**Wide automatic fabric spreader with air table**

**Who needs it**
- Small home-textile makers who lay sheeting by hand. Two people walk each ply down the table, and edges drift.

**What it is**
- A travelling machine that unrolls cloth, lays it ply on ply and cuts each ply across. It comes with its own air table.

**Cloth and lay**
- Width up to 2,800 mm; rolls up to 450 mm diameter and 200 kg.
- Lays up to 2.5 m long and 150 mm high.
- Travel at 70 m/min with a full roll.
- Full-width cut within 3 s.
- Selvedge errors up to 60 mm either way corrected; edges stacked within 5 mm.
- The machine's own movements in a roll change take 40 s at most.
- One person can slide a finished stack away.

**Where it stands**
- Laying surface at 880 mm, level with the customer's cutting table.
- Floor space 6.0 by 4.3 m with the machine open for loading; headroom 2.5 m.
- At most 1,500 kg in all.
- Indoors, in lint, one shift a day.
- Supply 400 V three-phase, 16 A. The travelling part draws about 3.5 kW.

**Safety**
- A stop within reach on both long sides.
- The machine stops for a person in its path.
- Electrical equipment to EN 60204-1.

**Volume and making**
- 40 a year.
- We have machining, sheet-metal, welding, plastics, woodworking and electronics shops, and regular suppliers of castings, mouldings, extrusions, forgings, gears and coatings.

# The design

**What the roll and the speed ask for**

The roll sets the structure: 200 kg, spread over 2.8 m and carried high enough for the cloth to slide down onto the table. I allow 900 kg for the loaded carriage. Accelerating that at 0.5 m/s² takes 450 N, and rolling resistance of 2% adds 177 N, so travel needs about 630 N; the 1.3 m/s² that this short table calls for takes 1,347 N. A hit at full speed (1.32 m/s) carries 0.5 × 900 × 1.32² = 784 J.

**Holding the roll: a V of belts, not a bar**

A bar through the core is the simple answer. Over 3.2 m, a solid 40 mm steel bar weighs 32 kg and bends about 32 mm under the roll. Someone must thread it at every change, and its speed must follow the shrinking diameter.

I lay the roll in a V of two belted wings at 52°. Belts drive its surface, so cloth speed doesn't depend on diameter. Each wing takes 1,962 / (2 × cos 52°) = 1.6 kN. Its 80 × 80 × 3 mm steel beam sags about 3.5 mm, and PTFE pads on the beam carry the belts under a full roll.

Each wing has twelve belts, 100 mm wide, at 90 N per run. They pull 2.2 kN on each 90 × 2 mm roller, which would bow 7.5 mm. A wheel therefore backs the middle of each of these rollers.

The drive has to overcome the pads (3.2 kN × 0.1 = 320 N) and spin up the roll (½ × 200 × 0.5 = 50 N). At a radius of 47 mm that is 17 N·m, or 21 N·m with the ramps of 1.3 m/s² that 70 m/min asks for; the 1.1 kW servo with its 11:1 gearbox gives 34 N·m.

**Loading without lifting over the top**

The rear wing opens by 60°, and horns between its belts hold the roll. Fully open is the worst position: 200 kg at 0.33 m is 650 N·m, and the wing itself adds about 200. Two self-locking 4 kN actuators on cranks with at least 155 mm of lever give 1,240 N·m.

The open roll hangs about 210 mm behind the rear wheels. At 600 kg, the empty carriage balances it if its centre of mass lies some 70 mm ahead of them. That is bare balance: weighed with the wing open before a roll goes on, the front wheels must carry clearly more than the 200 × 210 / 666 = 63 kg that the roll takes off them over the 666 mm wheelbase.

**Keeping the selvedge straight**

Steering the cloth with a roller alone would skew it at this width. I move roll, cradle and feed roller together, as one tower on four size 20 ball guides. A Tr16×4 screw gives ±75 mm at 25 mm/s and locks itself. A photocell reads the edge.

At full shift a rear guide can carry 2.1 kN, 225 mm from the side plate. That is 470 N·m, or about 21 MPa in the cross beam.

A 100 mm feed roller with rubber spirals running out to both edges spreads the cloth. A hanging dancer bar reports slack, and the belts correct their speed.

**Running true on a 3.4 m wide table**

The carriage has four 160 mm wheels with polyurethane tyres. Only the near wheels are guided, by a 7 mm acetal flange in an 8 mm rail groove. The far wheels float, so the table's width needn't be exact.

A servo at each side would need synchronising. One 1.1 kW servo with a 19:1 gearbox turns a cross shaft, and a chain at each side drives both wheels there. It gives 740 N rated and 1,500 N peak. With all four wheels driven, the peak needs a grip of 0.17; two equally loaded wheels would need 0.34.

The side rails are aluminium extrusions on trestles at most 1,200 mm apart. With the wing open, at bare balance, the rear wheels carry everything: 900 × 9.81 / 2 = 4.4 kN each. At mid-span that causes about 69 MPa and 3.2 mm of sag, taking each bay as a simple span.

**A cutter that rises with the stack**

A fixed cutter would have to sit above the tallest stack and drop the first plies from there. Mine rises 180 mm on two lift plates. Racks and a second cross shaft keep its ends level. The drive gives 1,040 N against about 740 N for a 75 kg cutter.

The traverse motor stays at the end and pulls the trolley by toothed belt, so its weight stays off the trolley, which carries the 100 mm blade with its guard, motor and sharpener. The motor's 1,400 rpm through 3:1 and a 60.5 mm pulley gives 1.48 m/s.

The guide rail's nuts slide in a T-slot of the track, so no holes have to match over 3 m.

**Floating the lay**

Three of the four table modules blow air; the carriage parks on the fourth. Grooved MDF cores lie under 3 mm laminate with 72 holes of 2 mm per module. The blower stands on the floor with its own mains lead, which keeps its 2.2 kW off the carriage.

**Making forty a year**

- **Plates:** laser-cut, then drilled and reamed in jigs. Side plates are 15 mm aluminium, tower plates 10 mm.
- **Beams:** square tube with welded ends. Dowels locate them, and the guide seats are milled after welding.
- **Rails and cutter track:** extruded. About 380 m of side rail a year justifies a die.
- **Covers:** vacuum-formed ABS with 3° draft; injection tools this large don't suit 40 sets.
- **Rollers:** journals are bonded and pinned, because welding would pull them out of true.

Motors, gearboxes, guides, bearings, chains, belts and switchgear are bought.

**Power, cables and stopping**

An energy chain in a trough beside the table feeds the carriage. The breakers, contactors and 24 V gear hang on the near side and the deeper 400 V drives on the far side. A second chain follows the trolley.

There are stop buttons in both side covers and on the console. An optical sensor at each corner sees 1.2 m. Braking at 1,500 N takes 0.52 m and 0.79 s, and torque is cut after 0.8 s. That is too close on an estimated mass; the safety relay's delay must be lengthened to suit a timed stop with a full roll. Two 600 J buffers at each end cover the 784 J.

**Assembly and service**

The table comes first. The near side plate takes the beams and cross shafts, then the far plate closes the frame. Wheels, chains and guides follow. The cutter is built on a bench and shimmed between the lift plates. After the electrics and side covers, the finished tower is lowered onto its guides.

Cradle belts are spliced in place. The feed roller's journals stop 5 mm short of the tower plates, so an endless belt can pass. A pin holds the blade arbor during a blade change.

**Check against the brief**

- **Cloth 2,800 mm, roll 450 mm and 200 kg:** width and diameter met; there is 3,020 mm between the roll guides, and the V takes 500 mm. The 200 kg isn't shown until the front wheels are weighed; if they carry too little, the front beam needs ballast.
- **Lay 2.5 m by 150 mm:** met; 2.84 m and 180 mm.
- **70 m/min:** missed. The drive is geared for 79 m/min, but an 860 mm slow zone at each end leaves 1.12 m. Speeding up and braking at 0.5 m/s², the carriage reaches only √(0.5 × 1.12) = 0.75 m/s there, or 45 m/min. I keep the zones for safety; a longer table would use the speed, but here the ramps must rise to 1.3 m/s²: √(1.3 × 1.12) = 1.21 m/s, or 72 m/min at mid-run, takes 900 × 1.3 + 177 = 1,347 N of the 1,500 N peak. The speed reached and the motor's heat have to be tested, as 2 m/min in hand leaves little time to ease the ramps in.
- **Cut within 3 s:** met by calculation; 3.2 / 1.48 = 2.2 s, and the 0.8 s left needs ramps of only 1.48 / 0.8 = 1.9 m/s². That takes 19 N for a trolley of 10 kg, and the motor gives 250 / 1.48 = 169 N before losses.
- **Edge correction 60 mm:** to be tested; the tower shifts 75 mm, but a selvedge 60 mm too far out overhangs the feed roller by about 20 mm. The edge photocell and the two beside it must move in by 100 mm on a longer rail, which centres the roll and ends the overhang. Stacking within 5 mm: to be tested, as nothing clamps the free end of a ply; if it moves, a clamp must be added there.
- **Roll change 40 s:** met; 15 s each way.
- **Sliding the stack by hand:** to be tested with the heaviest lay.
- **Surface at 880 mm:** met; 810 mm to the rails' foot plus 70 mm of rail, on levelling feet.
- **Space:** met; about 5.3 m long with the wing open, 3.85 m wide and 2.25 m high.
- **1,500 kg:** estimated at 1,270 kg with a 600 kg carriage, or 1,370 kg if the carriage reaches the 700 kg allowed for above; to be weighed.
- **Supply:** 400 V, 16 A met; √3 × 400 × 16 = 11 kVA, against 3.5 kW on the carriage and 2.2 kW for the blower; 3.5 kW to be measured.
- **Lint, one shift a day:** not shown. The boxes' fans have filter mats, but the blower has only a grille and needs a filter, or lint will block the 2 mm holes. Bearing and belt life must be worked out.
- **Stops on both sides:** met beside the carriage; the buttons travel with it, so the rest of the table has none. A pull-wire stop must run along each long side, clear of everything that hangs from the carriage, and wired through the energy chain. Stopping for a person: missed in the slow zones, where the carriage creeps and the sensors facing the end stops are muted; to be tested elsewhere. Pressure-sensitive edges on the carriage's ends, and on those of its boxes and side covers, must work there, with more give than its stopping distance at creep speed. EN 60204-1: to be tested.

Weak spots I accept:

- Part-used rolls sink up to an estimated 23 mm between the pads and rollers.
- Until it moves in, the edge photocell is fixed 1,500 mm from the centre line, so a 2,800 mm roll must lie about 100 mm off centre.
- The upper guide panel, held only at its ends, sags an estimated 3 mm of its 8 mm gap.

The model below has none of these changes yet. I hold its release until all are made and the front wheels have been weighed.

design.py (build123d, millimetres) builds the pieces and their assembly, and ends with product, the parts list, where each made piece names the folder of its shop programs. Part 1 of 6:

FILE: design.py
"""Wide automatic fabric spreader with belt cradle and cross cutter, on an air table.

X runs along the table, Y across it from its centre line, Z up. The near side (-Y) takes the supply, the far side the operator.
A pair such as FEED_AXIS is a place (x, z) in the side view; a name that ends in _Y is a distance from the centre line.
"""

import functools
import math
from collections import defaultdict
from contextlib import contextmanager

from build123d import *


NEAR, FAR = -1, 1
SIDES = (NEAR, FAR)
UP, DOWN, FORE, AFT, NEARWARD, FARWARD = (0, 0, 1), (0, 0, -1), (-1, 0, 0), (1, 0, 0), (0, -1, 0), (0, 1, 0)
STANDING = (Align.CENTER, Align.CENTER, Align.MIN)
HANGING = (Align.CENTER, Align.CENTER, Align.MAX)
PITCH = {3: 0.5, 4: 0.7, 5: 0.8, 6: 1, 8: 1.25, 10: 1.5, 12: 1, 16: 2, 18: 1, 20: 2.5}  # M12 and M18 are the sensors' fine threads
CLEAR = {3: 3.4, 4: 4.5, 5: 5.5, 6: 6.6, 8: 9, 10: 11}  # ISO 273 medium
SINK = 2.24  # ISO 10642 head over thread diameter
SLIP, GLUE_GAP, WELD_GAP = 0.03, 0.1, 0.3  # play on diameter
TIGHT = 0.01  # a bearing's seats, k5 and N7
ACCESS = {6: 13, 8: 15, 10: 19}  # holes that pass a cap screw's head into a hollow section
RIVET_NUTS, RIVET_LIP = {6: 9, 8: 11}, 0.5  # the hole for each, and its low head
WASHERS = {4: (4.3, 9, 0.8), 5: (5.3, 10, 1), 6: (6.4, 12, 1.6), 8: (8.4, 16, 1.6), 10: (10.5, 20, 2), 20: (21, 37, 3)}  # ISO 7089
EDGE_BREAK = 0.3  # on cut edges that a hand or a cable meets; with edge=0 a piece is as the laser leaves it
CLINCH_HOLE = 5.4  # for a self-clinching nut M4
BELT_SETTING = 6  # the travel of a slot that tensions a toothed belt
BEARINGS = {608: (8, 22, 7), 6001: (12, 28, 8), 6204: (20, 47, 14), 6205: (25, 52, 15)}

# Table
TABLE_H, TABLE_Y, MODULE = 880, 1715, 1200
MODULES = 4
TABLE_END = 1250
TABLE_L = MODULES * MODULE
TABLE_START = TABLE_END - TABLE_L
MODULE_X = [TABLE_START + MODULE * (k + 0.5) for k in range(MODULES)]
TRESTLE_X = (-3350, -2 * MODULE, -MODULE, 0, 1050)
RAIL_W, RAIL_H = 55, 70
RAIL_Y, RAIL_Z = TABLE_Y - RAIL_W, TABLE_H - RAIL_H
RAIL_BOLT_X, RAIL_BOLT_Z, RAIL_SPARE_HOLE = 50, 838, -170
RAIL_SECTION = [(0, 0), (55, 0), (55, 50), (53, 50), (53, 53), (55, 53), (55, 70), (12, 70), (12, 61), (4, 61), (4, 70), (0, 70), (0, 45), (-20, 45), (-20, 41), (0, 41)]
RAIL_VOID = [(4, 4), (50, 4), (50, 64), (16, 64), (16, 57), (4, 57)]
LEG, LEG_WALL, LEG_Z, LEG_PLATE_T = 40, 2, 90, 10
LEG_Y, LEG_INNER_Y = TABLE_Y - LEG / 2, TABLE_Y - LEG
LEG_SPARE_HOLES = (494, 632)
LEG_HEAD_L, LEG_HEAD_T = 180, 6
BEARER_H, BEARER_TOP = 60, RAIL_Z - RIVET_LIP
BEARER_Z = BEARER_TOP - BEARER_H
TIE_Z, BRACE, BRACE_FOOT_Y = 300, 20, 1650
BRACE_RISE = BEARER_Z - TIE_Z - LEG / 2
CLEAT_L, CLEAT_H, CLEAT_T, SADDLE_W = 140, 40, 8, 14
LOW_RAIL_W, LOW_RAIL_H, LOW_RAIL_Z = 25, 50, 167
LOW_RAIL_SPARE_HOLES = (-1280, -1130, -1050)
JOIST, JOIST_WALL, JOIST_Y = 45, 3, 830
JOISTS = (-JOIST_Y, -50, 50, JOIST_Y)
CORE_T, SKIN_T, SEAM = 22, 3, 4
CORE_Z = TABLE_H - SKIN_T - CORE_T
CORE_SCREW_X, CORE_PILOT = 190, 3.5
GALLERY_W, GALLERY_DEPTH, GALLERY_PITCH, GALLERIES, MANIFOLD_W = 10, 9.5, 190, 6, 44
GALLERY_X, GALLERY_L = [GALLERY_PITCH * (k - (GALLERIES - 1) / 2) for k in range(GALLERIES)], 1560
AIR_HOLE, AIR_HOLE_PITCH, AIR_HOLE_ROWS = 2, 254, 12
DUCT_D, DUCT_WALL, DUCT_Y, DUCT_Z, DUCT_START, DUCT_END = 110, 3, 1165, 600, -3250, -365
BRANCH_D, BRANCH_Z, BRANCH_L = 40, 646, 219
BRANCH_X = [x - GALLERY_PITCH for x in MODULE_X[:-1]]
BLOWER, BLOWER_Y, BLOWER_W = (-805, 455), 815, 140
OUTLET_X, OUTLET_Z, HOSE_D = -535, 245, 122
HOSE_SAG = [(-195, -BLOWER_Y, OUTLET_Z), (-220, -DUCT_Y, 0), (15, -DUCT_Y, DUCT_Z)]  # control points of its curve
TROUGH_Z, TROUGH_W, TROUGH_BACK, TROUGH_FRONT, TROUGH_T, TROUGH_R = 340, 90, 116, 50, 1.5, 6
TROUGH_X, TROUGH_BOLT_Z, TROUGH_SPARE_HOLE = (-3750, -1850, 1150), 430, (320, 442)
ANCHOR_X, ANCHOR_Y, SUPPLY_X = -2100, 1748, -1995  # the fixed end of the energy chain, and where the mains lead comes up to it
TROUGH_ARM, TROUGH_ARM_L = 25, 92
TRAVEL = (-2800, 40)
BUFFER_Z, BUFFER_D, BUFFER_L, BUFFER_STUD, BUFFER_GAP = 948, 80, 120, 20, 20  # two take the loaded carriage at full speed
STRIKER, STRIKER_FACES, STRIKER_SCREWS = (50, 66, 60), (25, 1150), 36  # on the chassis, whatever the cutter's height
STOP_W, STOP_T, STOP_TONGUE, STOP_SCREWS, STOP_SPACER = 60, 20, 310, (100, 190, 280), (230, 50, 40)
FRONT_STOP, REAR_STOP = STRIKER_FACES[0] + TRAVEL[0] - BUFFER_GAP - BUFFER_L - STOP_W, STRIKER_FACES[1] + TRAVEL[1] + BUFFER_GAP + BUFFER_L
STRIKERS = [(face + way * STRIKER[0] / 2, BUFFER_Z) for face, way in zip(STRIKER_FACES, (1, -1))]
ZONE_SENSORS, ZONE_L = ((120, 822), (880, 848)), 860  # each end of the travel has a slow zone, with its own flag and switch
OVERTRAVEL_SENSOR, OVERTRAVEL = (120, 870), 5  # it opens the safety relay this far past either end
FLAG_W, FLAG_T, FLAG_SIZES = 20, 4, {"Zone flag": (950, (-420, 0, 420)), "End flag": (120, (-40, 40))}  # length and screws
FLAGS = [("Zone flag", (x + end + way * (FLAG_SIZES["Zone flag"][0] / 2 - ZONE_L), z)) for (x, z), end, way in zip(ZONE_SENSORS, TRAVEL, (-1, 1))]
FLAGS += [("End flag", (OVERTRAVEL_SENSOR[0] + end + way * (FLAG_SIZES["End flag"][0] / 2 + OVERTRAVEL), OVERTRAVEL_SENSOR[1])) for end, way in zip(TRAVEL, (-1, 1))]
FLAG_SCREWS = [(x + at, z) for name, (x, z) in FLAGS for at in FLAG_SIZES[name][1]]

# Chassis
SIDE_Y, SIDE_T = TABLE_Y, 15
SIDE_OUT = SIDE_Y + SIDE_T
SIDE_OUTLINE = [(25, 915, 8), (1150, 915, 8), (1150, 1050, 15), (1212, 1070, 20), (1238, 1165, 20), (1238, 1375, 20), (682, 1375, 20), (535, 1392, 15), (478, 1548, 20), (425, 1548, 8), (425, 1645, 15), (98, 1645, 8), (88, 1636, 8), (5, 1636, 8), (5, 1565, 8), (25, 1555, 8)]
SIDE_SPARE_SCREWS = ((13, 1594), (21, 1578))
BEAM, BEAM_WALL, BEAM_END_T, BEAM_BOLTS, BEAM_BORE = 80, 3, 12, 48, 30
DOWEL_D, DOWEL_PITCH, DOWEL_GRIP = 8, 56, 11  # two locate each end of a beam
FRONT_BEAM, REAR_BEAM, PANEL_BEAM = (415, 1210), (1130, 1210), (125, 1588)
WHEEL_D, RIM_D, WHEEL_FLANGE_D, TYRE_W, HUB_L, HUB_Y = 160, 140, 172, 36, 56, 1655
AXLE_Z = TABLE_H + WHEEL_D / 2
WHEELS = ((334, AXLE_Z), (1000, AXLE_Z))
TYRE_Y = HUB_Y + HUB_L - TYRE_W
WHEEL_BOSS_D, WHEEL_FLANGE_AT, WHEEL_FLANGE_T, WHEEL_FLANGE_BOLT_R = 84, 16.5, 7, 58
AXLE_D, WHEEL_SPACER_L, WHEEL_BOLT_R = 25, 23, 34
SWEEP, SWEEP_Z, SWEEP_SCREWS = (16, 40, 70), TABLE_H + 4, (42, 60)
SWEEP_X = [x + k * (WHEEL_D + SWEEP[0] + 6) / 2 for x, _ in WHEELS for k in (-1, 1)]
TRAVEL_AXIS = (1000, 1160)
CHAIN_PITCH, CHAIN_ROLLER, TEETH, TOOTH_W = 12.7, 8.5, 25, 7  # ISO 08B-1
CHAIN_R = TEETH * CHAIN_PITCH / math.tau
CHAIN_Y, TRAVEL_CHAIN = HUB_Y - TOOTH_W / 2, [*WHEELS, TRAVEL_AXIS]
TENSIONER, TENSIONER_RISE = (740, 1107), 65
GUARD_Y, GUARD_T, GUARD_SPACER, GUARD_SCREWS = 1616, 2, (12, 2.5), ((500, 960), (880, 1070))
GUARD_END_SCREWS, CASE_Y, CASE_R, CASE_SCREWS = ((1020, 1075), (1076, 1075)), 1672, 6, ((440, 1065), (860, 925), (900, 1200))
CASE_RIM = [(1096, 895), (1096, 1060), (1056, 1225), (720, 1225), (232, 1024), (232, 895)]  # centre line of the chain case's wall
SHAFT_D, SHAFT_TUBE_D, SHAFT_TUBE_WALL, SHOULDER_Y, COLLAR_L, PLUG_D, PLUG_L = 20, 35, 3, 1630, 5, 29, 60
CROSS_PIN_D, CROSS_PIN_AT, HUB_ROOT, FREE_ROOT = 6, 20, 1, 2  # a journal's pin, and the radius of its shoulder under a hub and elsewhere
KEY, KEY_L, LONG_KEY_L, KEY_DEPTH, KEYWAY_TO = 6, 25, 63, 3.5, 12.8  # DIN 6885 on a shaft of 20
KEY_GRIP = 0.02  # a seat P9 is this much narrower than its key
SMALL_KEY, SMALL_KEY_L, SMALL_KEY_DEPTH, SMALL_KEYWAY = 4, 10, 2.5, 1.8  # DIN 6885 on shafts of 11 and 12
JOURNALS = {"Short journal": (83, {15: KEY_L}), "Long journal": (198, {15: KEY_L, 160: LONG_KEY_L}), "Drive journal": (188, {135: LONG_KEY_L}), "Chain journal": (102, {85: KEY_L}), "Wing journal": (102, {85: KEY_L}), "Feed journal": (67, {15: KEY_L})}  # length, and each key's place and length
BOSS_D, BOSS_L, SPROCKET_SCREW = 40, 30, 10
FLANGE_BOLTS, FLANGE_T, FLANGE_LOCK, INSERT_AT = 90, 11, 29.5, 2.3  # UCFL204
LARGE_BOX, SMALL_BOX, FEED_BOX, BOX_MARGIN = (120, 100), (90, 80), (90, 124), 26  # gearboxes: side and depth
SERVO_MOTOR, LIFT_MOTOR, FEED_MOTOR, TERMINAL_BOX = (96, 180), (110, 230), (116, 200), (70, 38)  # diameter and length; the last two are IEC 56 and 63
SLEEVE_D, SHIFT_MOTOR_L, BLADE_MOTOR_L = 34, 170, 105
GEARBOX_AT, MOTOR_ANGLES = 35, {"Travel": 180, "Lift": 90, "Cradle": 30}  # these gearboxes ride on their shafts, so far from the plate's inner face
TORQUE_ARM_L, TORQUE_ARM_T, TORQUE_BUSH_D, TORQUE_BUSH_L = 130, 8, 25, 30
GUIDE_L, GUIDE_H, GUIDE_END, GUIDE_PITCH, GUIDE_SEAT, BLOCK_BOLTS = 400, 30, 20, 60, 9, (36, 32)  # size 20 ball guide
GUIDE_HOLES = range(GUIDE_END, GUIDE_L, 2 * GUIDE_PITCH)  # every second hole takes a screw
GUIDE_W, PAD_W, PAD_T, PAD_EDGE, PAD_Y = 20, 40, 10, 2, 1290
SENSOR_D, SENSOR_L, SENSOR_REACH = 12, 45, 4
LIFT_SENSORS, SHIFT_SENSOR = ((128, 1427), (128, 1243)), (800, 1330)  # each trips within 2 of the end of its range
LIFT_STOPS, LIFT_STOP_D, SHIFT_STOP = ((142, 931), (150, 1439)), 20, (900, 1330)  # met 4 and 3 past the range, with the blocks still on their rails
OBSTACLE_D, OBSTACLE_L, OBSTACLE_AT, REAR_POST = 18, 60, 55, (1191, 1075)  # a sensor at each corner looks along the table's edge
SENSOR_HUB_Y, SENSOR_HUB_SCREWS = 1500, 90
PORT_D, SMALL_PORT_D, BOX_PORTS = 50, 18, ((600, 985), (700, 985), (800, 985))  # cable ways
COVER_PORT, BODY_PORT, TOWER_PORT = (560, 1210), (780, 1260), (660, 1535)
LEVER_PIVOT, LEVER_ANGLE, LEVER_L, LEVER_W, LEVER_T, LEVER_KNOB = (55, 1622), 127, 172, 30, 8, (92, -12)

# Covers: rim corners (x, z, radius); tiers (outline, height or depth, lean, edge radius, root radius)
COVER_WALL, DRAFT, RIM_GAP = 3, 3, 0.3  # a cover bears on its blocks, not on its trimmed rim
MAIN_RIM = [(58, 1028, 42), (522, 1028, 42), (546, 1090, 12), (672, 1112, 45), (684, 1374, 42), (535, 1392, 15), (478, 1550, 42), (38, 1550, 42)]
MAIN_RECESS = [(100, 1086, 55), (466, 1086, 55), (472, 1474, 55), (86, 1474, 55)]
MAIN_PANEL = [(166, 1124, 24), (412, 1124, 24), (412, 1440, 24), (160, 1440, 24)]
MAIN_TIERS = [(MAIN_RIM, 150, DRAFT, 28, 0), (MAIN_RECESS, -16, 50, 12, 10), (MAIN_PANEL, -5, 50, 6, 3)]
BODY_RIM = [(524, 1028, 22), (1212, 1070, 30), (1238, 1165, 40), (1238, 1375, 30), (688, 1375, 22), (676, 1108, 48), (549, 1086, 22)]
BODY_PANEL = [(700, 1090, 40), (1140, 1150, 60), (1205, 1235, 60), (1205, 1350, 40), (712, 1350, 40)]
BODY_TIERS = [(BODY_RIM, 128, DRAFT, 12, 0), (BODY_PANEL, 22, 45, 10, 6)]
TOWER_RIM = [(212, 1658, 32), (432, 1658, 6), (436, 1562, 32), (492, 1560, 8), (550, 1404, 32), (1262, 1404, 50), (1280, 1990, 120), (1140, 2212, 90), (575, 2245, 60), (520, 1896, 25), (218, 1746, 40)]
TOWER_PANEL = [(235, 1697, 24), (470, 1697, 20), (590, 1470, 40), (1205, 1470, 40), (1220, 1975, 90), (1105, 2155, 60), (625, 2183, 40), (565, 1868, 50)]  # reaches into the nose
TOWER_TIERS = [(TOWER_RIM, 135, DRAFT, 20, 0), (TOWER_PANEL, 14, 45, 8, 6)]
COLLAR_CENTRE, COLLAR_SIZE, COLLAR_DEPTH, COLLAR_ROUND, COLLAR_EDGE = (262, 1600), (326, 88), 80, 45, 8
COVER_BLOCK, SOCKET_D, LUG_SCREWS, LUG_THREAD_AT = (22, 30, 30), 13, 18, 12
STOP_BUTTON, STOP_HOLE = (301, 1284), 22.5  # IEC 60947-5-1, 22 mm

# Guide panels: centre lines in the side view
PANEL_T, PANEL_R, PANEL_Y = 1.5, 10, 1650  # a wide radius where cloth slides over a fold
PANEL_TOP, PANEL_JOINT, PANEL_X = PANEL_BEAM[1] + BEAM / 2 + RIVET_LIP, (84, 1435), 62
MIDDLE_PANEL = [(160, PANEL_TOP + PANEL_T / 2), (70, PANEL_TOP + PANEL_T / 2), (PANEL_X, 1585, 30), (PANEL_X, PANEL_JOINT[1] + PANEL_T / 2), (100, PANEL_JOINT[1] + PANEL_T / 2)]
CHUTE = [(100, PANEL_JOINT[1] - PANEL_T / 2), (65, PANEL_JOINT[1] - PANEL_T / 2), (65, 1385), (10, 1262), (10, 1240)]
UPPER_LIP = (64, 1638 + PANEL_T / 2)
UPPER_PANEL = [UPPER_LIP, (UPPER_LIP[0], 1662), (340, 1792), (340, 1915)]
RETURN_W, RETURN_R = 40, 2  # a fold back under the lip stiffens the upper panel against twisting
RETURN_END = (UPPER_LIP[0] + RETURN_W, UPPER_LIP[1])
PANEL_SCREW_Y = [640 * (k - 2.5) for k in range(6)]
RIB_T, RIB_DEPTH, RIB_SCREWS, RIB_Y, RIB_PROUD = 4, 42, ((262, 1730), (362, 1860)), 540, 1
SENSOR_RAIL, SENSOR_RAIL_W, SENSOR_RAIL_T, SENSOR_RAIL_SCREWS, PHOTOCELL_X, PHOTOCELL_Y = (22, 1540), 16, 20, (50, 70), 45, (1360, 1475, 1500)
REFLECTOR = (360, 84, 0.5)

# Tower and cradle
SHIFT = 75
TOWER_Y, TOWER_T = 1615, 10
TOWER_OUT = TOWER_Y + TOWER_T
TOWER_OUTLINE = [(250, 1295, 10), (1200, 1295, 20), (1262, 1404, 50), (1280, 1990, 120), (1140, 2212, 90), (575, 2245, 30), (560, 2208, 8), (188, 2208, 8), (215, 1961, 20), (275, 1878, 10), (318, 1868, 10), (318, 1797, 10), (218, 1746, 40), (212, 1658, 20), (250, 1658, 8)]
SHIFT_BEAMS = ((340, 1440), (1205, 1440))
PAD_Z = FRONT_BEAM[1] + BEAM / 2
SHOE_Z = PAD_Z + PAD_T + GUIDE_H
SHOE, SHOE_T, SHOE_SKIM, SHOE_L, SHOE_BLOCK, SHOE_BOLT = 89.5, 9.5, 0.5, 80, 50, (22, 55)  # an angle 90 x 10 with both outer faces milled
SCREW_AXIS, SHIFT_MOTOR_Y, SHIFT_NUT_Y, MOUNT_T = (378, 1325), 1000, 700, 8
THRUST_Y, THRUST_D, THRUST_BOLT_R, THRUST_FLANGE_T, THRUST_L, SCREW_L = 920, 36, 22, 10, 29, 360  # the screw's fixed bearing is an FK12
SCREW_LEAD, SHIFT_SPIGOT, SHIFT_SHAFT, SHIFT_BOLT_R, LEAD_NUT_D, NUT_BOLT_R = 4, 40, 14, 26, 28, 19
FEED_AXIS, FEED_D, FEED_Y, FEED_FLANGE_ANGLE = (352, 1991), 100, 1538, 70
SPIRAL_W, SPIRAL_H, SPIRAL_PITCH, SPIRAL_TURNS = 16, 5, 150, 10
FEED_MOTOR_AXIS, FEED_PULLEY_D, FEED_TEETH = (450, 1742), 50, 32  # HTD 5M
BELT_GUARD_R, BELT_GUARD_WALL, BELT_GUARD_Y, BELT_GUARD_W = 35.5, 2.5, FEED_Y + 1.5, 37
BELT_GUARD_FEET = {"Front belt guard": ((316, 2028), (416, 1797)), "Rear belt guard": ((400, 1895), (420, 1969))}
TOWER_SPARE_SCREW = (340, 2070)
GUIDE_AXIS, GUIDE_D = (300, 2077), 70
TOP_BAR, TOP_BAR_D, CHEEK_T = (140, 2152), 45, 6
CHEEK_OUTLINE = [(115, 2125, 12), (172, 2125, 8), (200, 2165, 8), (520, 2165, 5), (520, 2210, 0), (162, 2210, 0), (115, 2185, 12)]
CHEEK_SCREWS = ((222, 2183), (240, 2197), (500, 2183))
ARM, ARM_START, ARM_L, ARM_Y = 30, (160, 2225), 370, 1618
DANCER_AXIS, DANCER_L, DANCER_SWING, DANCER_W, DANCER_T, DANCER_GAP = (288, 1974), 137, 30, 18, 8, 4
DANCER_Y, DANCER_SEAT, STOP_PIN_D, STOP_PIN_SEAT = TOWER_OUT + DANCER_GAP, BEARINGS[608][1] - TIGHT, 8, 7.97
BAR_D, TUBE_WALL = 30, 2
WEIGHT_ANGLE, WEIGHT_LEVER_L, WEIGHT_AT = 160, 320, 170
VANE, VANE_SENSOR = ((25, -158), (32, -135), (39, -112)), (32, -150)  # radius and angle: the vane's edge crosses the sensor evenly over the swing
ROLLER_D, ROLLER_Y, DISC_L, STUB_L, CUP_LIP, WING_CUP_D = 90, 1555, 2 * CROSS_PIN_AT, 60, 2, 68
WING_ANGLE, WING_L, WING_BEAM_AT, WING_Y, WING_T, WING_W, TILT = 52, 470, 270, 1563, 10, 110, 60
CRADLE_AXIS = (756, 1620)
WING_AXIS = (CRADLE_AXIS[0] + 9.5 * CHAIN_PITCH, CRADLE_AXIS[1])
CRADLE_CHAIN = [CRADLE_AXIS, WING_AXIS]
BELT_W, BELT_T, BELT_PITCH, BELTS = 100, 2, 260, 12
BELT_Y = [BELT_PITCH * (k - (BELTS - 1) / 2) for k in range(BELTS)]
STEADY_D, STEADY_W, STEADY_T, STEADY_NIP, TAKE_UP_TRAVEL = 70, 34, 8, 0.2, 20  # a wheel backs the middle of each cradle roller against the belts' pull
STEADY_REACH, STEADY_DROP = (ROLLER_D + STEADY_D) / 2 - STEADY_NIP, 20  # the lower wheels stand back from the roll, which sinks into the belts there
STEADY_AT = [(math.sqrt(STEADY_REACH**2 - STEADY_DROP**2) - WING_BEAM_AT, -STEADY_DROP), (WING_L - STEADY_REACH - WING_BEAM_AT, 0)]
HORN_OUTLINE = [(BEAM / 2, -32, 0), (103, -32, 30), (277, 176, 12), (257, 193, 12), (122, 32, 40), (BEAM / 2, 32, 0)]
HORN_T, HORN_Y = 8, [BELT_PITCH * k for k in range(-5, 6, 2)]
TAKE_UP_AT, TAKE_UP, TAKE_UP_SCREW, TAKE_UP_EYE_W = 130, (50, 40, 16), 13, 30
CRANK_R, CRANK_ANGLE, ACTUATOR_PIN, PIN_D, BUSH_D, CLEVIS_W = 180, -60, (415, 1460), 12, 14, 30
ACTUATOR_Y = WING_Y + WING_T / 2
ROLL_KG, ROLL_CENTRE = 200, ((CRADLE_AXIS[0] + WING_AXIS[0]) / 2, 0, 2025)
ROLL_GUIDE_Y, ROLL_GUIDE_T, ROLL_KNOB_AT = 1510, 15, 20

# Lift and cutter
LIFT, TRAVERSE = 180, 3200
LIFT_GUIDE, LIFT_BLOCK_Z = (90, 920), (965, 1085)
LIFT_T = 10
LIFT_Y = SIDE_Y - GUIDE_H - LIFT_T
LIFT_OUTLINE = [(-36, 915, 5), (126, 915, 5), (126, 945, 4), (163, 945, 5), (163, 1245, 5), (100, 1245, 5), (100, 1192, 8), (18, 1192, 10), (-36, 1152, 10)]
LIFT_BOLTS = ((-18, 985), (5, 1050), (-10, 1110))
LIFT_AXIS, LIFT_MODULE, LIFT_TEETH, PINION_W = (190, 1210), 2, 24, 19
LIFT_R = LIFT_MODULE * LIFT_TEETH / 2
RACK_W, RACK_H, RACK_BELOW, RACK_ABOVE, RACK_SCREWS = 20, 25, 33.5, 4.5, (-180, -90, 0)  # ends in pitches from the mesh
CABLE_ARM, CABLE_ARM_SCREWS, CABLE_ARM_T = [(-52, 1127), (20, 1180), (95, 1180)], ((-14, 1155), (55, 1180)), 4
END_T, SHIM_T = 8, 1
END_Y = LIFT_Y - SHIM_T
CUTTER_Y = END_Y - END_T
END_OUTLINE = [(-305, 900, 12), (60, 900, 8), (60, 1228, 10), (-15, 1267, 20), (-141, 1267, 10), (-243, 1199, 10), (-243, 965, 15), (-305, 935, 12)]
HOOD = [(-215, 1101), (-240, 1101), (-240, 1198), (-140, 1265), (-22, 1265), (-22, 1243)]
HOOD_T, HOOD_RIB_T, HOOD_SCREWS = 2, 6, ((-200, 1195), (-60, 1225))
TRACK, TRACK_W, TRACK_H, TRACK_PORT = (-135, 1054), 102, 88, 8  # middle of the rear face
CHANNEL_AT, CHANNEL_W, CHANNEL_H, PORT_CORE = -60, 26, 28, 6.8  # two fins on the track guide the trolley's energy chain
TRACK_FINS = [(CHANNEL_AT + k * (CHANNEL_W / 2 + 1) + u, TRACK_H / 2 + v) for k in (1, -1) for u, v in ((1, 0), (1, CHANNEL_H), (-1, CHANNEL_H), (-1, 0))]
SLOT_NUT, SLOT_MOUTH, SLOT_W, SLOT_LIP, SLOT_DEPTH = (16, 10, 4), 5, 10.5, 3, 8  # the guide rail's nuts slide in a T-slot, and so find its holes over any length
TRACK_RAIL_W, LEDGE_H, LEDGE_W = 15, 2, 3  # the rail is laid against a ledge
TRACK_SLOT = [(-u, k * w / 2) for k in (-1, 1) for u, w in ((0, SLOT_MOUTH), (SLOT_LIP, SLOT_MOUTH), (SLOT_LIP, SLOT_W), (SLOT_DEPTH, SLOT_W))[::-k]]
TRACK_LEDGE = [(u, -TRACK_RAIL_W / 2 - v) for u, v in ((0, LEDGE_W), (LEDGE_H, LEDGE_W), (LEDGE_H, 0), (0, 0))]
TRACK_SECTION = [(0, -TRACK_H / 2), *TRACK_LEDGE, *TRACK_SLOT, (0, TRACK_H / 2), *TRACK_FINS, (-TRACK_W, TRACK_H / 2), (-TRACK_W, -TRACK_H / 2)]
TRACK_VOID = [(-6, -29), (-6, -14), (-12, -8), (-12, 8), (-6, 14), (-6, 29), (-15, 29), (-15, 41), (-55, 41), (-55, 37), (-65, 37), (-65, 41), (-87, 41), (-87, 29), (-99, 29), (-99, -29), (-87, -29), (-87, -41), (-15, -41), (-15, -29)]
TRACK_RAIL_L, TRACK_GUIDE_H, TRACK_BLOCK_BOLTS, TRACK_SCREW_Y = 3280, 28, 26, [300 * (k - 5) for k in range(11)]  # size 15 ball guide
COUNTER, COUNTER_PORTS = (12, 935), ((28, 12), (28, 58))  # foot of the cloth face
COUNTER_SECTION = [(0, 0), (40, 0), (40, 85), (16, 85), (0, 60), (0, 40), (18, 40), (18, 29), (0, 29)]
COUNTER_VOIDS = ([(4, 4), (19, 4), (19, 25), (4, 25)], [(23, 21), (36, 21), (36, 49), (23, 49)], [(4, 44), (19, 44), (19, 67), (36, 67), (36, 81), (18, 81), (4, 59)])
LOW_BARS, BAR_COLLAR_Y, BAR_COLLAR_W = ((-280, 918), (-12, 918)), 1510, 16
POST, POST_SIZE, POST_H, POST_SCREWS = (-195, 903), 40, 112, (27, 82)
CUTTER_MOTOR_X, PULLEY_Y, PULLEY_Z, PULLEY_D, PULLEY_TEETH = -105, 1737, 1051, 60, 38  # HTD 5M
GEAR_MODULE, PINION_TEETH, GEAR_TEETH, GEAR_W, BACKLASH = 1.5, 18, 54, 12, 0.1
GEAR_CENTRES = GEAR_MODULE * (PINION_TEETH + GEAR_TEETH) / 2
GEAR_KEYS, TERMINAL_ANGLE = (16.5, 47), -125
MOTOR_SHAFT, MOTOR_SPIGOT, MOTOR_BOLT_R = 11, 60, 37.5  # IEC 63 B14
HOUSING_T, HOUSING_FLOOR, LID_T, HOUSING_FOOT = 25, 10, 10, PULLEY_Y - END_Y
HOUSING_OUTLINE = [(-52, -56, 45), (HOUSING_FOOT, -56, 3), (HOUSING_FOOT, 106, 3), (-52, 106, 45)]
GEAR_ROOM_R, GEAR_SEAT_LIP, GUARD_EAR_T, LID_THREAD_L = 45, 22, 4, 12
GEAR_SHAFT_D, GEAR_SEAT, GEAR_SEAT_L = BEARINGS[6001][0], BEARINGS[6001][1] - TIGHT, BEARINGS[6001][2]
LID_SCREWS, PULLEY_GUARD_SCREWS, FOOT_SCREW_AT, FOOT_SCREWS = ((54, -49), (54, 97), (-44, 27)), ((25, -49), (25, 49)), 12, (-20, 20)
LID_DOWELS, LID_DOWEL_D, LID_SEAT, END_FLOAT = ((54, -36), (54, 84)), 5, BEARINGS[6001][1] + SLIP, 1  # the lid's bearing slides, against a wave washer
LID_X = CUTTER_MOTOR_X + HOUSING_T + LID_T
TOOTHED_W, TOOTHED_T = 15, 3
IDLER_ANGLE, IDLER_BRACKET_H = (40, 80, 8), 112
CUTTER_BELT_X = LID_X + 12
TROLLEY_X, TROLLEY_Y, TROLLEY_W, TROLLEY_L, TROLLEY_H, TROLLEY_T = TRACK[0] + TRACK_GUIDE_H, -TRAVERSE / 2, 90, 105, 120, 12
DECK_Z = PULLEY_Z - PULLEY_D / 2 - TOOTHED_T
TROLLEY_Z = DECK_Z - TROLLEY_T
BLADE_X, BLADE_Z, BLADE_D, BLADE_T, BLADE_BORE, BLADE_BOLT_R = -25, 971, 100, 1.2, 16, 17.5
BLADE_SPIGOT, ARBOR_L, ARBOR_BORE_L, ARBOR_SCREW, TOMMY_AT = 25, 33, 21, 25, 8
CLAMP_Y, CLAMP_SCREW, CLAMP_T = 32, 12, 8
FINGER_POSTS, FINGER_T, BLADE_GUARD_T, STONE_AT = ((-88, -22), (-88, 22)), 2, 6, (BLADE_X - BLADE_D / 2, 0)
EDGE_Z = BLADE_Z - BLADE_T
FINGER_SCREWS, FINGER_RELIEF, TOE_X, TOE_ANGLE, TOE_BEVEL, TOE_PRELOAD = ((-88, -11), (-88, 11)), 2, 15, 3, 45, 1.5  # the toe is bent so many degrees further than it sits
SHEAR_Y = math.sqrt((BLADE_D / 2) ** 2 - (TOE_X - BLADE_X) ** 2)
TOE_ROOT, FINGER_Z = SHEAR_Y - FINGER_RELIEF / math.tan(math.radians(TOE_ANGLE)), EDGE_Z - FINGER_RELIEF
SOLENOID_L, STONE_STROKE = 30, 2
TOW_POST_L, TOW_PLATE_T, LOOP_X = 65, 3, TRACK[0] + CHANNEL_AT  # they tow the energy chain over the track
TOWED_Z = TROLLEY_Z + TROLLEY_H + TOW_POST_L + TOW_PLATE_T
TROLLEY_LINK, BRACKET_T = (22, 15, 4), 2  # that chain's width and height, and its brackets' screws
TROLLEY_BUFFER = (TROLLEY_X + TROLLEY_T / 2, TROLLEY_Z + TROLLEY_T / 2)
TROLLEY_BUFFER_D, TROLLEY_BUFFER_L, TROLLEY_BUFFER_THREAD, TROLLEY_BUFFER_STUD, TROLLEY_BUFFER_STROKE = 20, 20, 6, 6, 8
BLADE_GUARD_W = TROLLEY_W + 2 * (TROLLEY_BUFFER_L - TROLLEY_BUFFER_STROKE)  # across its flats, which leave the buffers their stroke
TRACK_BLOCK_L, CUTTER_PORT, TRACK_WAY = 61, (-58, 1168), (-165, 1036)
TRACK_TOP, SENSOR_BLOCK, SENSOR_BLOCK_SCREWS = TRACK[1] + TRACK_H / 2, (2 * TRACK_PORT, 40, 25), 28
TRAVERSE_SENSOR, TRAVERSE_SENSOR_Y = (TROLLEY_X - SENSOR_REACH / 2, TRACK_TOP + 14), 1580  # the trolley's back covers it for the last 65 of the stroke

# Electrics
BOX_X, BOX_L, BOX_Z, BOX_H, BOX_D, BOX_T = 92, 992, 800, 226, 103, 2
BOX_SCREWS = ((140, 960), (470, 960), (900, 960), (1055, 960))
BOX_LID_SCREWS = [(BOX_X + BOX_L / 2 + dx, BOX_Z + z) for dx in (-470, 0, 470) for z in (14, BOX_H - 14)]
DIN_X, DIN_Z, DIN_L, DIN_SCREWS = 165, 885, 570, (10, 285, 560)  # TS 35
SUPPLY, SUPPLY_SIZE, SUPPLY_SCREWS = (861, 908), (232, 81, 31), ((751, 880), (971, 880))
DRIVE_BOX_X, DRIVE_BOX_L, DRIVE_BOX_Z, DRIVE_BOX_H, DRIVE_BOX_D = 380, 704, 620, 406, 220  # the 400 V drives hang on the far side
DRIVE_BOX_CENTRE, DRIVE_BOX_SCREWS = (DRIVE_BOX_X + DRIVE_BOX_L / 2, DRIVE_BOX_Z + DRIVE_BOX_H / 2), [(x, z) for x in (405, 1058) for z in (935, 985)]
DRIVE_LID_SCREWS = [(DRIVE_BOX_CENTRE[0] + dx, DRIVE_BOX_Z + z) for dx in (-320, 0, 320) for z in (14, DRIVE_BOX_H - 14)]
DRIVE_Z, DRIVE_EAR, DRIVE_EAR_T, DRIVE_EARTH, DRIVE_FAN, DRIVE_FAN_AT, DRIVE_FAN_SCREWS = 775, 16, 3, (470, 895), 120, -120, 105
PANEL_UNITS = {"Mains filter": ((40, 190, 70), [435]), "Inverter": ((90, 166, 146), [520, 625, 730]), "Servo drive": ((80, 200, 190), [835, 935]), "Braking resistor": ((60, 166, 30), [1035])}  # size and centres
SHIFT_SENSOR_Y = TOWER_OUT + SHIFT + SENSOR_REACH + 1
LIFT_SENSOR_Y, ZONE_SENSOR_Y = (face + SENSOR_REACH / 2 for face in (LIFT_Y + LIFT_T, TABLE_Y + FLAG_T))
UNIT_H, UNIT_D, LOOM_Y = 90, 84, LIFT_Y + LIFT_T + 5
CORES = {0.75: 2.5, 1.5: 3, 2.5: 3.5}  # mm2, and diameter
BOX_EARTH, SIDE_EARTH, LIFT_EARTH, TOWER_EARTH, TABLE_EARTH, EARTH_L = (150, 850), (640, 1100), (152, 985), (760, 1330), (-3450, 848), 12
FAN_X, FAN_Y, FAN, FAN_T, FAN_SCREWS, VENT_X = 1045, 1782, 60, 25, 50, 150
BACKING, BACKING_SIZE, BACKING_T, INLET_WAY = (315, 1782), (200, 88), 8, 30
RAIL_UNITS = {"Main breaker": (72, [204]), "Supply breaker": (18, [251]), "Drive breaker": (54, [289]), "Contactor": (45, [342, 390]), "Safety relay": (108, [470]), "Fuse block": (50, [554]), "Low voltage driver": (23, [604, 637, 670, 703])}  # width and centres
TOW_X, TOW_Y, TOW_Z, TOW, TOW_FOOT_T, TOW_BOLT = 237, 1778, 488, 20, 6, 26
INLET_X, INLET_Y, INLET_H, INLET_BOLT, CONNECTOR_L, GLAND_L = 335, 1785, 116, 62, 125, 32  # IEC 60309, 16 A
LINK_PATH = [(TOW_X, 500), (212, 528), (165, 538), (-40, 500), (-300, 436), (-560, 382)]
LINK_W, LINK_H, LINKS = 40, 25, 25
TRAVEL_LINK = (LINK_W, LINK_H, 6)
BOARD, BOARD_SIZE, BOARD_HOLES, BOARD_T, BOARD_POST_L = (375, 1410), (140, 90), (130, 80), 1.6, 12
BOARD_TERMINALS = {"lift top": (-51, -37), "lift bottom": (-37, -37), "near hub": (-15, -37), "far hub": (15, -37), "console": (40, -37), "drives": (62, -18), "stop": (62, 1), "supply": (62, 20)}
CONSOLE_FOOT, CONSOLE_SCREWS, CONSOLE_TUBE, CONSOLE_BEND, CONSOLE_OUT, CONSOLE_RISE, CONSOLE_ANGLE = (60, 1596), ((-20, -28), (20, 28)), 25, 60, 80, 100, 115
CONSOLE_FOOT_T = 6


# Places and features that many pieces share

def polar(start, length, angle):
    return (start[0] + length * math.cos(math.radians(angle)), start[1] + length * math.sin(math.radians(angle)))


def turned(centre, offset, angle=0):
    return polar(polar(centre, offset[0], angle), offset[1], angle + 90)


def square(centre, pitch, angle=0):
    """Four places round a centre; pitch is one size or two."""
    a, b = pitch if isinstance(pitch, tuple) else (pitch, pitch)
    return [turned(centre, (i * a / 2, j * b / 2), angle) for i in (-1, 1) for j in (-1, 1)]


def pair(centre, pitch, angle=0):
    return [polar(centre, k * pitch / 2, angle) for k in (-1, 1)]


def ring(radius, count, start=0, centre=(0, 0)):
    return [polar(centre, radius, start + 360 * k / count) for k in range(count)]


def bearing_of(start, end):
    return math.degrees(math.atan2(end[1] - start[1], end[0] - start[0]))


def about(datum, points):
    """Side-view places, measured from a piece's own datum."""
    return [(p[0] - datum[0], p[1] - datum[1], *p[2:]) for p in points]


def on(z, points):
    return [(p[0], p[1], z) for p in points]


def dowels(beam, angle=0):
    return pair(beam, DOWEL_PITCH, angle + 90)


def bracket_screws(link):
    """How far behind an energy chain's last link its bracket's screws stand."""
    _, height, screw = link
    return [height + 1.5 * screw, height + 4.5 * screw]


FRONT_ANGLE = 180 - WING_ANGLE
FRONT_IDLER, REAR_IDLER = polar(CRADLE_AXIS, WING_L, FRONT_ANGLE), polar(WING_AXIS, WING_L, WING_ANGLE)
BED_BEAM, WING_BEAM = polar(CRADLE_AXIS, WING_BEAM_AT, FRONT_ANGLE), polar(WING_AXIS, WING_BEAM_AT, WING_ANGLE)
CRANK_PIN = polar(WING_AXIS, CRANK_R, CRANK_ANGLE)
ACTUATOR_L = math.dist(ACTUATOR_PIN, CRANK_PIN)
DANCER_STOPS = (turned(DANCER_AXIS, ((DANCER_W + STOP_PIN_D) / 2, -50)), turned(DANCER_AXIS, (-(DANCER_W + STOP_PIN_D) / 2, -50), -DANCER_SWING))
DANCER_SENSOR = polar(DANCER_AXIS, *VANE_SENSOR)
END_PLATE_WAYS = {NEAR: [TRACK_WAY, CUTTER_PORT], FAR: [TRACK_WAY]}
TRACK_PORTS = square((-TRACK_W / 2, 0), (TRACK_W - 2 * TRACK_PORT, TRACK_H - 2 * TRACK_PORT))
CONSOLE_AT, CONSOLE_Y = polar(CONSOLE_FOOT, CONSOLE_BEND + CONSOLE_RISE, CONSOLE_ANGLE), SIDE_OUT + CONSOLE_FOOT_T + CONSOLE_OUT + CONSOLE_BEND
STOP_Y = SIDE_OUT + RIM_GAP + sum(tier[1] for tier in MAIN_TIERS)
HUB_SCREW_Y = [s * SENSOR_HUB_Y + k * SENSOR_HUB_SCREWS / 2 for s in SIDES for k in (-1, 1)]
RACK_X = LIFT_AXIS[0] - LIFT_R
RACK_SCREW_X = RACK_X - 13
TOW_BOLTS, INLET_BOLTS = pair((TOW_X, TOW_Y), 2 * TOW_BOLT, 90), pair((INLET_X, INLET_Y), 2 * INLET_BOLT)
TORQUE_PINS = {name: polar(p, TORQUE_ARM_L, MOTOR_ANGLES[name] - 90) for name, p in (("Travel", TRAVEL_AXIS), ("Lift", LIFT_AXIS), ("Cradle", CRADLE_AXIS))}
FEED_BELT_ANGLE = bearing_of(FEED_MOTOR_AXIS, FEED_AXIS)
LUG_THREAD = Pos(LUG_THREAD_AT * math.tan(math.radians(DRAFT)) - COVER_BLOCK[0] / 2, 0, LUG_THREAD_AT) * Rot(0, DRAFT - 90, 0)


def outline(corners, inset=0):
    """A sketch through corners (x, y, radius), anticlockwise, drawn in by inset."""
    arcs = []
    for k, (x, y, radius) in enumerate(corners):
        here = Vector(x, y)
        come, go = (here - Vector(corners[k - 1][:2])).normalized(), (Vector(corners[(k + 1) % len(corners)][:2]) - here).normalized()
        hand, inward = math.copysign(1, come.cross(go).Z), (go - come).normalized()
        centre = here + inward * radius / math.sqrt((1 + come.dot(go)) / 2)
        r = radius - hand * inset
        arcs.append((centre + Vector(come.Y, -come.X) * hand * r, centre - inward * r, centre + Vector(go.Y, -go.X) * hand * r))
    with BuildSketch() as sketch:
        with BuildLine():
            for k, arc in enumerate(arcs):
                Line(arcs[k - 1][2], arc[0])
                if corners[k][2]:
                    ThreePointArc(*arc)
        make_face()
    return sketch.sketch


def beside(line, gap):
    """The polyline that runs gap to the right of another."""
    points = [Vector(p) for p in line]
    ways = [(b - a).normalized() for a, b in zip(points, points[1:])]
    rights = [Vector(w.Y, -w.X) for w in [ways[0], *ways, ways[-1]]]
    return [tuple(p + (a + b) * gap / (1 + a.dot(b)))[:2] for p, a, b in zip(points, rights, rights[1:])]


def folded(line, thickness, radius):
    """The section of a sheet folded along a centre line, with this inside radius where a corner gives none of its own."""
    radii, line = [(*p, radius)[2] for p in line], [p[:2] for p in line]
    hands = [0, *(math.copysign(1, (Vector(b) - Vector(a)).cross(Vector(c) - Vector(b)).Z) for a, b, c in zip(line, line[1:], line[2:])), 0]
    right, left = ([(*p, abs(hand) * (r + thickness * (hand == side))) for p, hand, r in zip(beside(line, side * thickness / 2), hands, radii)] for side in (1, -1))
    return outline(right + left[::-1])


def break_edges(sheet, thickness, edge):
    """Chamfers the cut rim of the folded sheet that is being built, on both its sides."""
    rim = [face for face in sheet.faces() if any(abs(e.length - thickness) < 0.001 for e in face.edges().filter_by(GeomType.LINE)) and face.geom_type == GeomType.PLANE]
    if edge:
        chamfer([e for face in rim for e in face.edges() if abs(e.length - thickness) > 0.001], edge)


def break_rim(plate, edge, windows=False):
    """Chamfers the outline, and if asked the windows, on both sides of the plate or both ends of the section that is being built."""
    rims = [wire for face in plate.faces().filter_by(Plane.XY) for wire in (face.wires() if windows else [face.outer_wire()])]
    if edge:
        chamfer([e for wire in rims for e in wire.edges() if not e.is_closed], edge)


def holes(places, d, depth, way=DOWN):
    with Locations(*[Plane(p, z_dir=way) for p in places]):
        Cylinder(d / 2, depth, align=STANDING, mode=Mode.SUBTRACT)


def break_mouths(places, d, way):
    """A light countersink on holes that stay open."""
    with Locations(*[Plane(p, z_dir=way) for p in places]):
        Cone(d / 2 + EDGE_BREAK, d / 2 - EDGE_BREAK, 2 * EDGE_BREAK, align=STANDING, mode=Mode.SUBTRACT)


def blind_threads(places, d, depth, way=DOWN):
    """Tapped holes, with the tap drill three pitches deeper."""
    holes(places, d, depth, way)
    holes(places, round(d - PITCH[d], 1), depth + 3 * PITCH[d], way)


def countersinks(places, d, depth, face=UP):
    with Locations(*[Plane(p, z_dir=face) for p in places]):
        Cylinder(CLEAR[d] / 2, depth, align=HANGING, mode=Mode.SUBTRACT)
        Cone(d / 2, SINK * d / 2, (SINK - 1) * d / 2, align=HANGING, mode=Mode.SUBTRACT)


def pierce(places, d):
    """Round holes in the sketch that is being drawn."""
    with Locations(*places):
        Circle(d / 2, mode=Mode.SUBTRACT)


def slots(places, d, travel, angle=0):
    with Locations(*places):
        SlotCenterToCenter(travel, d, rotation=angle, mode=Mode.SUBTRACT)


def rod(d, start, end, at=(0, 0), mode=Mode.ADD):
    with Locations((*at, start)):
        Cylinder(d / 2, end - start, align=STANDING, mode=mode)


def block(xs, ys, zs, mode=Mode.ADD):
    with Locations((xs[0], ys[0], zs[0])):
        Box(xs[1] - xs[0], ys[1] - ys[0], zs[1] - zs[0], align=Align.MIN, mode=mode)


def keyed_bore(d, key, reach, start, end):
    rod(d, start, end, mode=Mode.SUBTRACT)
    block((0, reach), (-key / 2, key / 2), (start, end), Mode.SUBTRACT)


def key_seats(d, keys, key=KEY, depth=KEY_DEPTH):
    """The sketch of a shaft's key seats {place: length}, on their floor; they open toward +X."""
    with BuildSketch(Plane.YZ.offset(d / 2 - depth)) as seats:
        for z, length in keys.items():
            with Locations((0, z)):
                SlotOverall(length - KEY_GRIP, key - KEY_GRIP, rotation=90)
    return seats.sketch


def half_section(points):
    """The sketch of a turned piece: (diameter, z) round its half section."""
    with BuildSketch(Plane.XZ) as section:
        Polygon(*[(d / 2, z) for d, z in points], align=None)
    return section.sketch


def box_tube(w, h, wall, length, centred=False):
    with BuildPart() as tube:
        with BuildSketch():
            RectangleRounded(w, h, 1.5 * wall)
            RectangleRounded(w - 2 * wall, h - 2 * wall, 0.5 * wall, mode=Mode.SUBTRACT)
        extrude(amount=length / 2 if centred else length, both=centred)
    return tube.part


def round_tube(d, wall, length, centred=False):
    with BuildPart() as tube:
        with BuildSketch():
            Circle(d / 2)
            Circle(d / 2 - wall, mode=Mode.SUBTRACT)
        extrude(amount=length / 2 if centred else length, both=centred)
    return tube.part


def pinned_tube(d, wall, half):
    """A driven tube, drilled across for its journals' pins."""
    with BuildPart() as tube:
        add(round_tube(d, wall, 2 * half, True))
        holes([(0, -d / 2, end * (half - CROSS_PIN_AT)) for end in SIDES], CROSS_PIN_D, d, FARWARD)
    return tube.part


def other_hand(part):
    with BuildPart() as mirrored:
        mirror(part, Plane.XZ)
    return mirrored.part


def gear_outline(module, teeth):
    """Involute teeth of 20 degrees, with a tooth on +X."""
    pitch_r, pressure = module * teeth / 2, math.radians(20)
    base_r, root_r, tip_r = pitch_r * math.cos(pressure), pitch_r - 1.25 * module, pitch_r + module
    involute = lambda r: math.tan(math.acos(base_r / r)) - math.acos(base_r / r)
    half = lambda r: math.degrees((math.pi * module / 2 - BACKLASH) / (2 * pitch_r) + involute(pitch_r) - involute(r))
    foot_r = max(base_r, root_r)
    radii = [foot_r + (tip_r - foot_r) * f for f in (0, 0.15, 0.4, 0.7, 1)]
    with BuildSketch() as gear:
        with BuildLine():
            for k in range(teeth):
                at = lambda r, angle: polar((0, 0), r, 360 * k / teeth + angle)
                for flank in (-1, 1):
                    Spline(*[at(r, flank * half(r)) for r in radii])
                    if foot_r > root_r:
                        Line(at(root_r, flank * half(foot_r)), at(foot_r, flank * half(foot_r)))
                ThreePointArc(at(tip_r, -half(tip_r)), at(tip_r, 0), at(tip_r, half(tip_r)))
                ThreePointArc(at(root_r, half(foot_r)), at(root_r, 180 / teeth), at(root_r, 360 / teeth - half(foot_r)))
        make_face()
    return gear.sketch


# Covers: vacuum-formed ABS, rim on z = 0

def cover_form(tiers, datum, wall=0, past=0):
    """The solid inside a cover's outer skin, or with wall its inner skin, carried on by past below the rim."""
    with BuildPart() as form:
        floor, flat_at = 0, lambda z: next(f for f in form.faces().filter_by(Plane.XY) if abs(f.center().Z - z) < 0.01)
        for corners, height, lean, edge, root in tiers:
            slope, inset, way = math.tan(math.radians(lean)), wall / math.cos(math.radians(lean)), 1 if height > 0 else -1
            levels, radii = (floor - (wall if floor else past), floor + height - wall), (root + wall, edge - wall)[::way]
            loft([Plane.XY.offset(z) * outline(about(datum, corners), way * (inset + (z - floor) * slope)).face() for z in levels], ruled=True, mode=Mode.ADD if height > 0 else Mode.SUBTRACT)
            if root:
                fillet(flat_at(levels[0]).inner_wires()[0].edges(), radii[0])
            fillet(flat_at(levels[1]).edges(), radii[1])
            floor += height
    return form.part


def collar_form(wall=0, past=0):
    with BuildPart() as form:
        with BuildSketch(Plane.XY.offset(-past)):
            Rectangle(*[size - 2 * wall + 2 * past * math.tan(math.radians(DRAFT)) for size in COLLAR_SIZE])
        extrude(amount=COLLAR_DEPTH - wall + past, taper=DRAFT)
        fillet(form.edges().group_by(Axis.Z)[-1].filter_by(Axis.Y), COLLAR_ROUND - wall)
        fillet([e for e in form.edges() if abs(e.center().Y) > 1 and e.center().Z > 1], COLLAR_EDGE - wall)
    return form.part

@functools.cache
def make_near_main_cover():
    with BuildPart() as cover:
        add(cover_form(MAIN_TIERS, STOP_BUTTON))
        add(cover_form(MAIN_TIERS, STOP_BUTTON, COVER_WALL, 5), mode=Mode.SUBTRACT)
        Hole(STOP_HOLE / 2)
        with Locations(*[Pos(*about(STOP_BUTTON, [p])[0], -RIM_GAP) * Rot(0, 0, angle) * LUG_THREAD for p, angle in MAIN_LUGS]):
            Cylinder(CLEAR[4] / 2, 4 * COVER_WALL, mode=Mode.SUBTRACT)
    return cover.part


def make_far_main_cover():
    return other_hand(make_near_main_cover())


@functools.cache
def make_near_rear_body():
    with BuildPart() as cover:
        add(cover_form(BODY_TIERS, TRAVEL_AXIS))
        add(cover_form(BODY_TIERS, TRAVEL_AXIS, COVER_WALL, 5), mode=Mode.SUBTRACT)
    return cover.part


def make_far_rear_body():
    return other_hand(make_near_rear_body())


@functools.cache
def make_near_tower_cover():
    with BuildPart() as cover:
        add(cover_form(TOWER_TIERS, CRADLE_AXIS))
        add(cover_form(TOWER_TIERS, CRADLE_AXIS, COVER_WALL, 5), mode=Mode.SUBTRACT)
    return cover.part


def make_far_tower_cover():
    return other_hand(make_near_tower_cover())


def make_collar():
    with BuildPart() as cover:
        add(collar_form())
        add(collar_form(COVER_WALL, 5), mode=Mode.SUBTRACT)
    return cover.part


def cover_block(bore, places=((0, 0),)):
    """Its sloping end lies against a cover's wall."""
    length, width, height = COVER_BLOCK
    with BuildPart() as piece:
        with BuildSketch(Plane.XZ):
            Polygon((-length / 2, 0), (length / 2, 0), (length / 2, height), (height * math.tan(math.radians(DRAFT)) - length / 2, height), align=None)
        extrude(amount=width / 2, both=True)
        holes(on(height, places), bore, height)
    return piece.part


def make_cover_block():
    return cover_block(3.8)


def make_socket_block():
    return cover_block(SOCKET_D)


def make_cover_lug():  # screwed to the side plate, it takes a screw through the cover's wall
    with BuildPart() as lug:
        add(cover_block(CLEAR[4], pair((0, 0), LUG_SCREWS, 90)))
        blind_threads([LUG_THREAD.position], 4, 10, -LUG_THREAD.z_axis.direction)
    return lug.part


# Table

def make_leg():
    with BuildPart() as leg:
        add(box_tube(LEG, LEG, LEG_WALL, RAIL_Z - LEG_HEAD_T - LEG_Z))
        holes([(0, -LEG / 2, z - LEG_Z) for z in (TROUGH_BOLT_Z, *LEG_SPARE_HOLES)], RIVET_NUTS[6], LEG_WALL, FARWARD)
        holes([(0, -LEG / 2, LOW_RAIL_Z - LEG_Z)], RIVET_NUTS[8], LEG_WALL, FARWARD)
    return leg.part


def vented_tube(w, h, wall, length, centred=False):
    with BuildPart() as tube:
        add(box_tube(w, h, wall, length, centred))
        holes([(w / 2, 0, 0 if centred else length / 2)], 4.5, wall, FORE)  # vent for welding
    return tube.part


def make_centre_leg():
    return vented_tube(LEG, LEG, LEG_WALL, BEARER_Z - LEG_Z)


def make_tie():
    return vented_tube(LEG, LEG, LEG_WALL, LEG_INNER_Y - LEG / 2)


def make_bearer():
    with BuildPart() as bearer:
        add(box_tube(LEG, BEARER_H, LEG_WALL, 2 * LEG_INNER_Y, True))
        for d, depth in ((ACCESS[6], LEG_WALL), (CLEAR[6], BEARER_H)):
            holes([(0, -BEARER_H / 2, y) for y in JOISTS], d, depth, FARWARD)
    return bearer.part


def make_brace():
    length = BRACE_RISE * math.sqrt(2)
    with BuildPart() as brace:
        add(vented_tube(BRACE, BRACE, LEG_WALL, length + 2 * BRACE, True))
        for end in (-1, 1):
            split(bisect_by=Plane((0, 0, end * length / 2), z_dir=(0, end, end)), keep=Keep.BOTTOM)
    return brace.part


def make_leg_plate():
    with BuildPart() as plate:
        with BuildSketch():
            RectangleRounded(LEG, LEG, 3)
            pierce([(0, 0)], 16)
        extrude(amount=LEG_PLATE_T)
    return plate.part


def make_leg_head():
    with BuildPart() as head:
        Box(LEG_HEAD_L, LEG, LEG_HEAD_T, align=STANDING)
    return head.part


def make_cleat():  # it straddles the bearer, and is welded to its top and down both its sides
    gap, foot = (LEG + WELD_GAP) / 2, 2 * LEG_WALL - BEARER_H
    half = [(gap, 0, 0), (gap, foot, 0), (gap + SADDLE_W, foot, 4), (gap + SADDLE_W, 0, 12), (CLEAT_L / 2, 0, 4), (CLEAT_L / 2, CLEAT_H, 4)]
    with BuildPart() as cleat:
        with BuildSketch():
            add(outline(half + [(-x, y, r) for x, y, r in half[::-1]]))
            pierce(pair((0, RAIL_BOLT_Z - BEARER_TOP), 2 * RAIL_BOLT_X), 8)
        extrude(amount=CLEAT_T)
    return cleat.part


def make_duct_hanger():
    reach, half = BEARER_Z - DUCT_Z + 40, DUCT_D / 2 + 12
    with BuildPart() as hanger:
        with BuildSketch():
            Circle(half)
            Rectangle(40, reach, align=(Align.CENTER, Align.MIN))
            pierce([(0, 0.25)], DUCT_D + 0.5)
        extrude(amount=3)
    return hanger.part


def side_rail(side):
    bolts = [x + k * RAIL_BOLT_X for x in TRESTLE_X for k in (-1, 1)]
    with BuildPart() as rail:
        with BuildSketch():
            Polygon(*[(side * u, v) for u, v in RAIL_SECTION[::side]], align=None)
            Polygon(*[(side * u, v) for u, v in RAIL_VOID[::side]], align=None, mode=Mode.SUBTRACT)
        extrude(amount=TABLE_L)
        break_rim(rail, EDGE_BREAK, windows=True)
        mouths = [(side * RAIL_W, RAIL_BOLT_Z - RAIL_Z, x - TABLE_START) for x in [*bolts, RAIL_SPARE_HOLE]]
        for d, depth in ((ACCESS[8], RAIL_W / 2), (CLEAR[8], RAIL_W)):
            holes(mouths, d, depth, (-side, 0, 0))
        break_mouths(mouths, ACCESS[8], (-side, 0, 0))
        holes([(side * RAIL_W, RAIL_BOLT_Z - RAIL_Z, x - at - TABLE_START) for x in (FRONT_STOP, REAR_STOP) for at in STOP_SCREWS], CLEAR[10], RAIL_W / 2, (-side, 0, 0))
        holes([(0, RAIL_BOLT_Z - RAIL_Z, FRONT_STOP - at - TABLE_START) for at in STOP_SCREWS], ACCESS[10], RAIL_W / 2, (side, 0, 0))
        if side == NEAR:
            holes([(-RAIL_W, z - RAIL_Z, x - TABLE_START) for x, z in [TABLE_EARTH, *FLAG_SCREWS]], 4, RAIL_W / 2, AFT)
    return rail.part


def make_near_side_rail():
    return side_rail(NEAR)


def make_far_side_rail():
    return side_rail(FAR)


def make_low_rail():
    with BuildPart() as rail:
        add(box_tube(LOW_RAIL_W, LOW_RAIL_H, LEG_WALL, TRESTLE_X[-1] - TRESTLE_X[0] + LEG))
        break_rim(rail, EDGE_BREAK, windows=True)
        mouths = [(LOW_RAIL_W / 2, 0, x - TRESTLE_X[0] + LEG / 2) for x in TRESTLE_X + LOW_RAIL_SPARE_HOLES]
        for d, depth in ((ACCESS[8], LEG_WALL), (CLEAR[8], LOW_RAIL_W)):
            holes(mouths, d, depth, FORE)
        break_mouths(mouths, ACCESS[8], FORE)
    return rail.part


def make_joist():
    with BuildPart() as joist:
        add(box_tube(JOIST, JOIST, JOIST_WALL, TABLE_L))
        break_rim(joist, EDGE_BREAK, windows=True)
        holes([(0, -JOIST / 2, x - TABLE_START) for x in TRESTLE_X], RIVET_NUTS[6], JOIST_WALL, FARWARD)
        holes([(0, -JOIST / 2, x + k * CORE_SCREW_X - TABLE_START) for x in MODULE_X for k in (-1, 1)], CLEAR[5], JOIST, FARWARD)
    return joist.part


def make_plain_core():
    """Half a module's width; the origin lies on the table's centre line."""
    with BuildPart() as core:
        block((-MODULE / 2, MODULE / 2), (-RAIL_Y, 0), (0, CORE_T))
        holes(on(0, pair((0, -JOIST_Y), 2 * CORE_SCREW_X)), CORE_PILOT, CORE_T, UP)
    return core.part


def make_air_core():
    """Its galleries run out at the centre line, into those of the other half."""
    with BuildPart() as core:
        add(make_plain_core())
        with BuildSketch(Plane.XY.offset(CORE_T)):
            with Locations(*[(x, -GALLERY_L / 2) for x in GALLERY_X]):
                SlotCenterToCenter(GALLERY_L, GALLERY_W, rotation=90)
        extrude(amount=-GALLERY_DEPTH, mode=Mode.SUBTRACT)
    return core.part


def make_inlet_core():
    with BuildPart() as core:
        add(make_air_core())
        with Locations((0, -DUCT_Y, CORE_T)):
            Box(GALLERY_X[-1] - GALLERY_X[0], MANIFOLD_W, GALLERY_DEPTH, align=HANGING, mode=Mode.SUBTRACT)
        holes([(-GALLERY_PITCH, -DUCT_Y, 0)], BRANCH_D, CORE_T, UP)
    return core.part


def make_plain_skin():  # where the spreader parks
    with BuildPart() as skin:
        Box(MODULE - SEAM, 2 * RAIL_Y, SKIN_T, align=STANDING)
    return skin.part


def make_top_skin():
    with BuildPart() as skin:
        add(make_plain_skin())
        with GridLocations(GALLERY_PITCH, AIR_HOLE_PITCH, GALLERIES, AIR_HOLE_ROWS):
            Hole(AIR_HOLE / 2)
    return skin.part
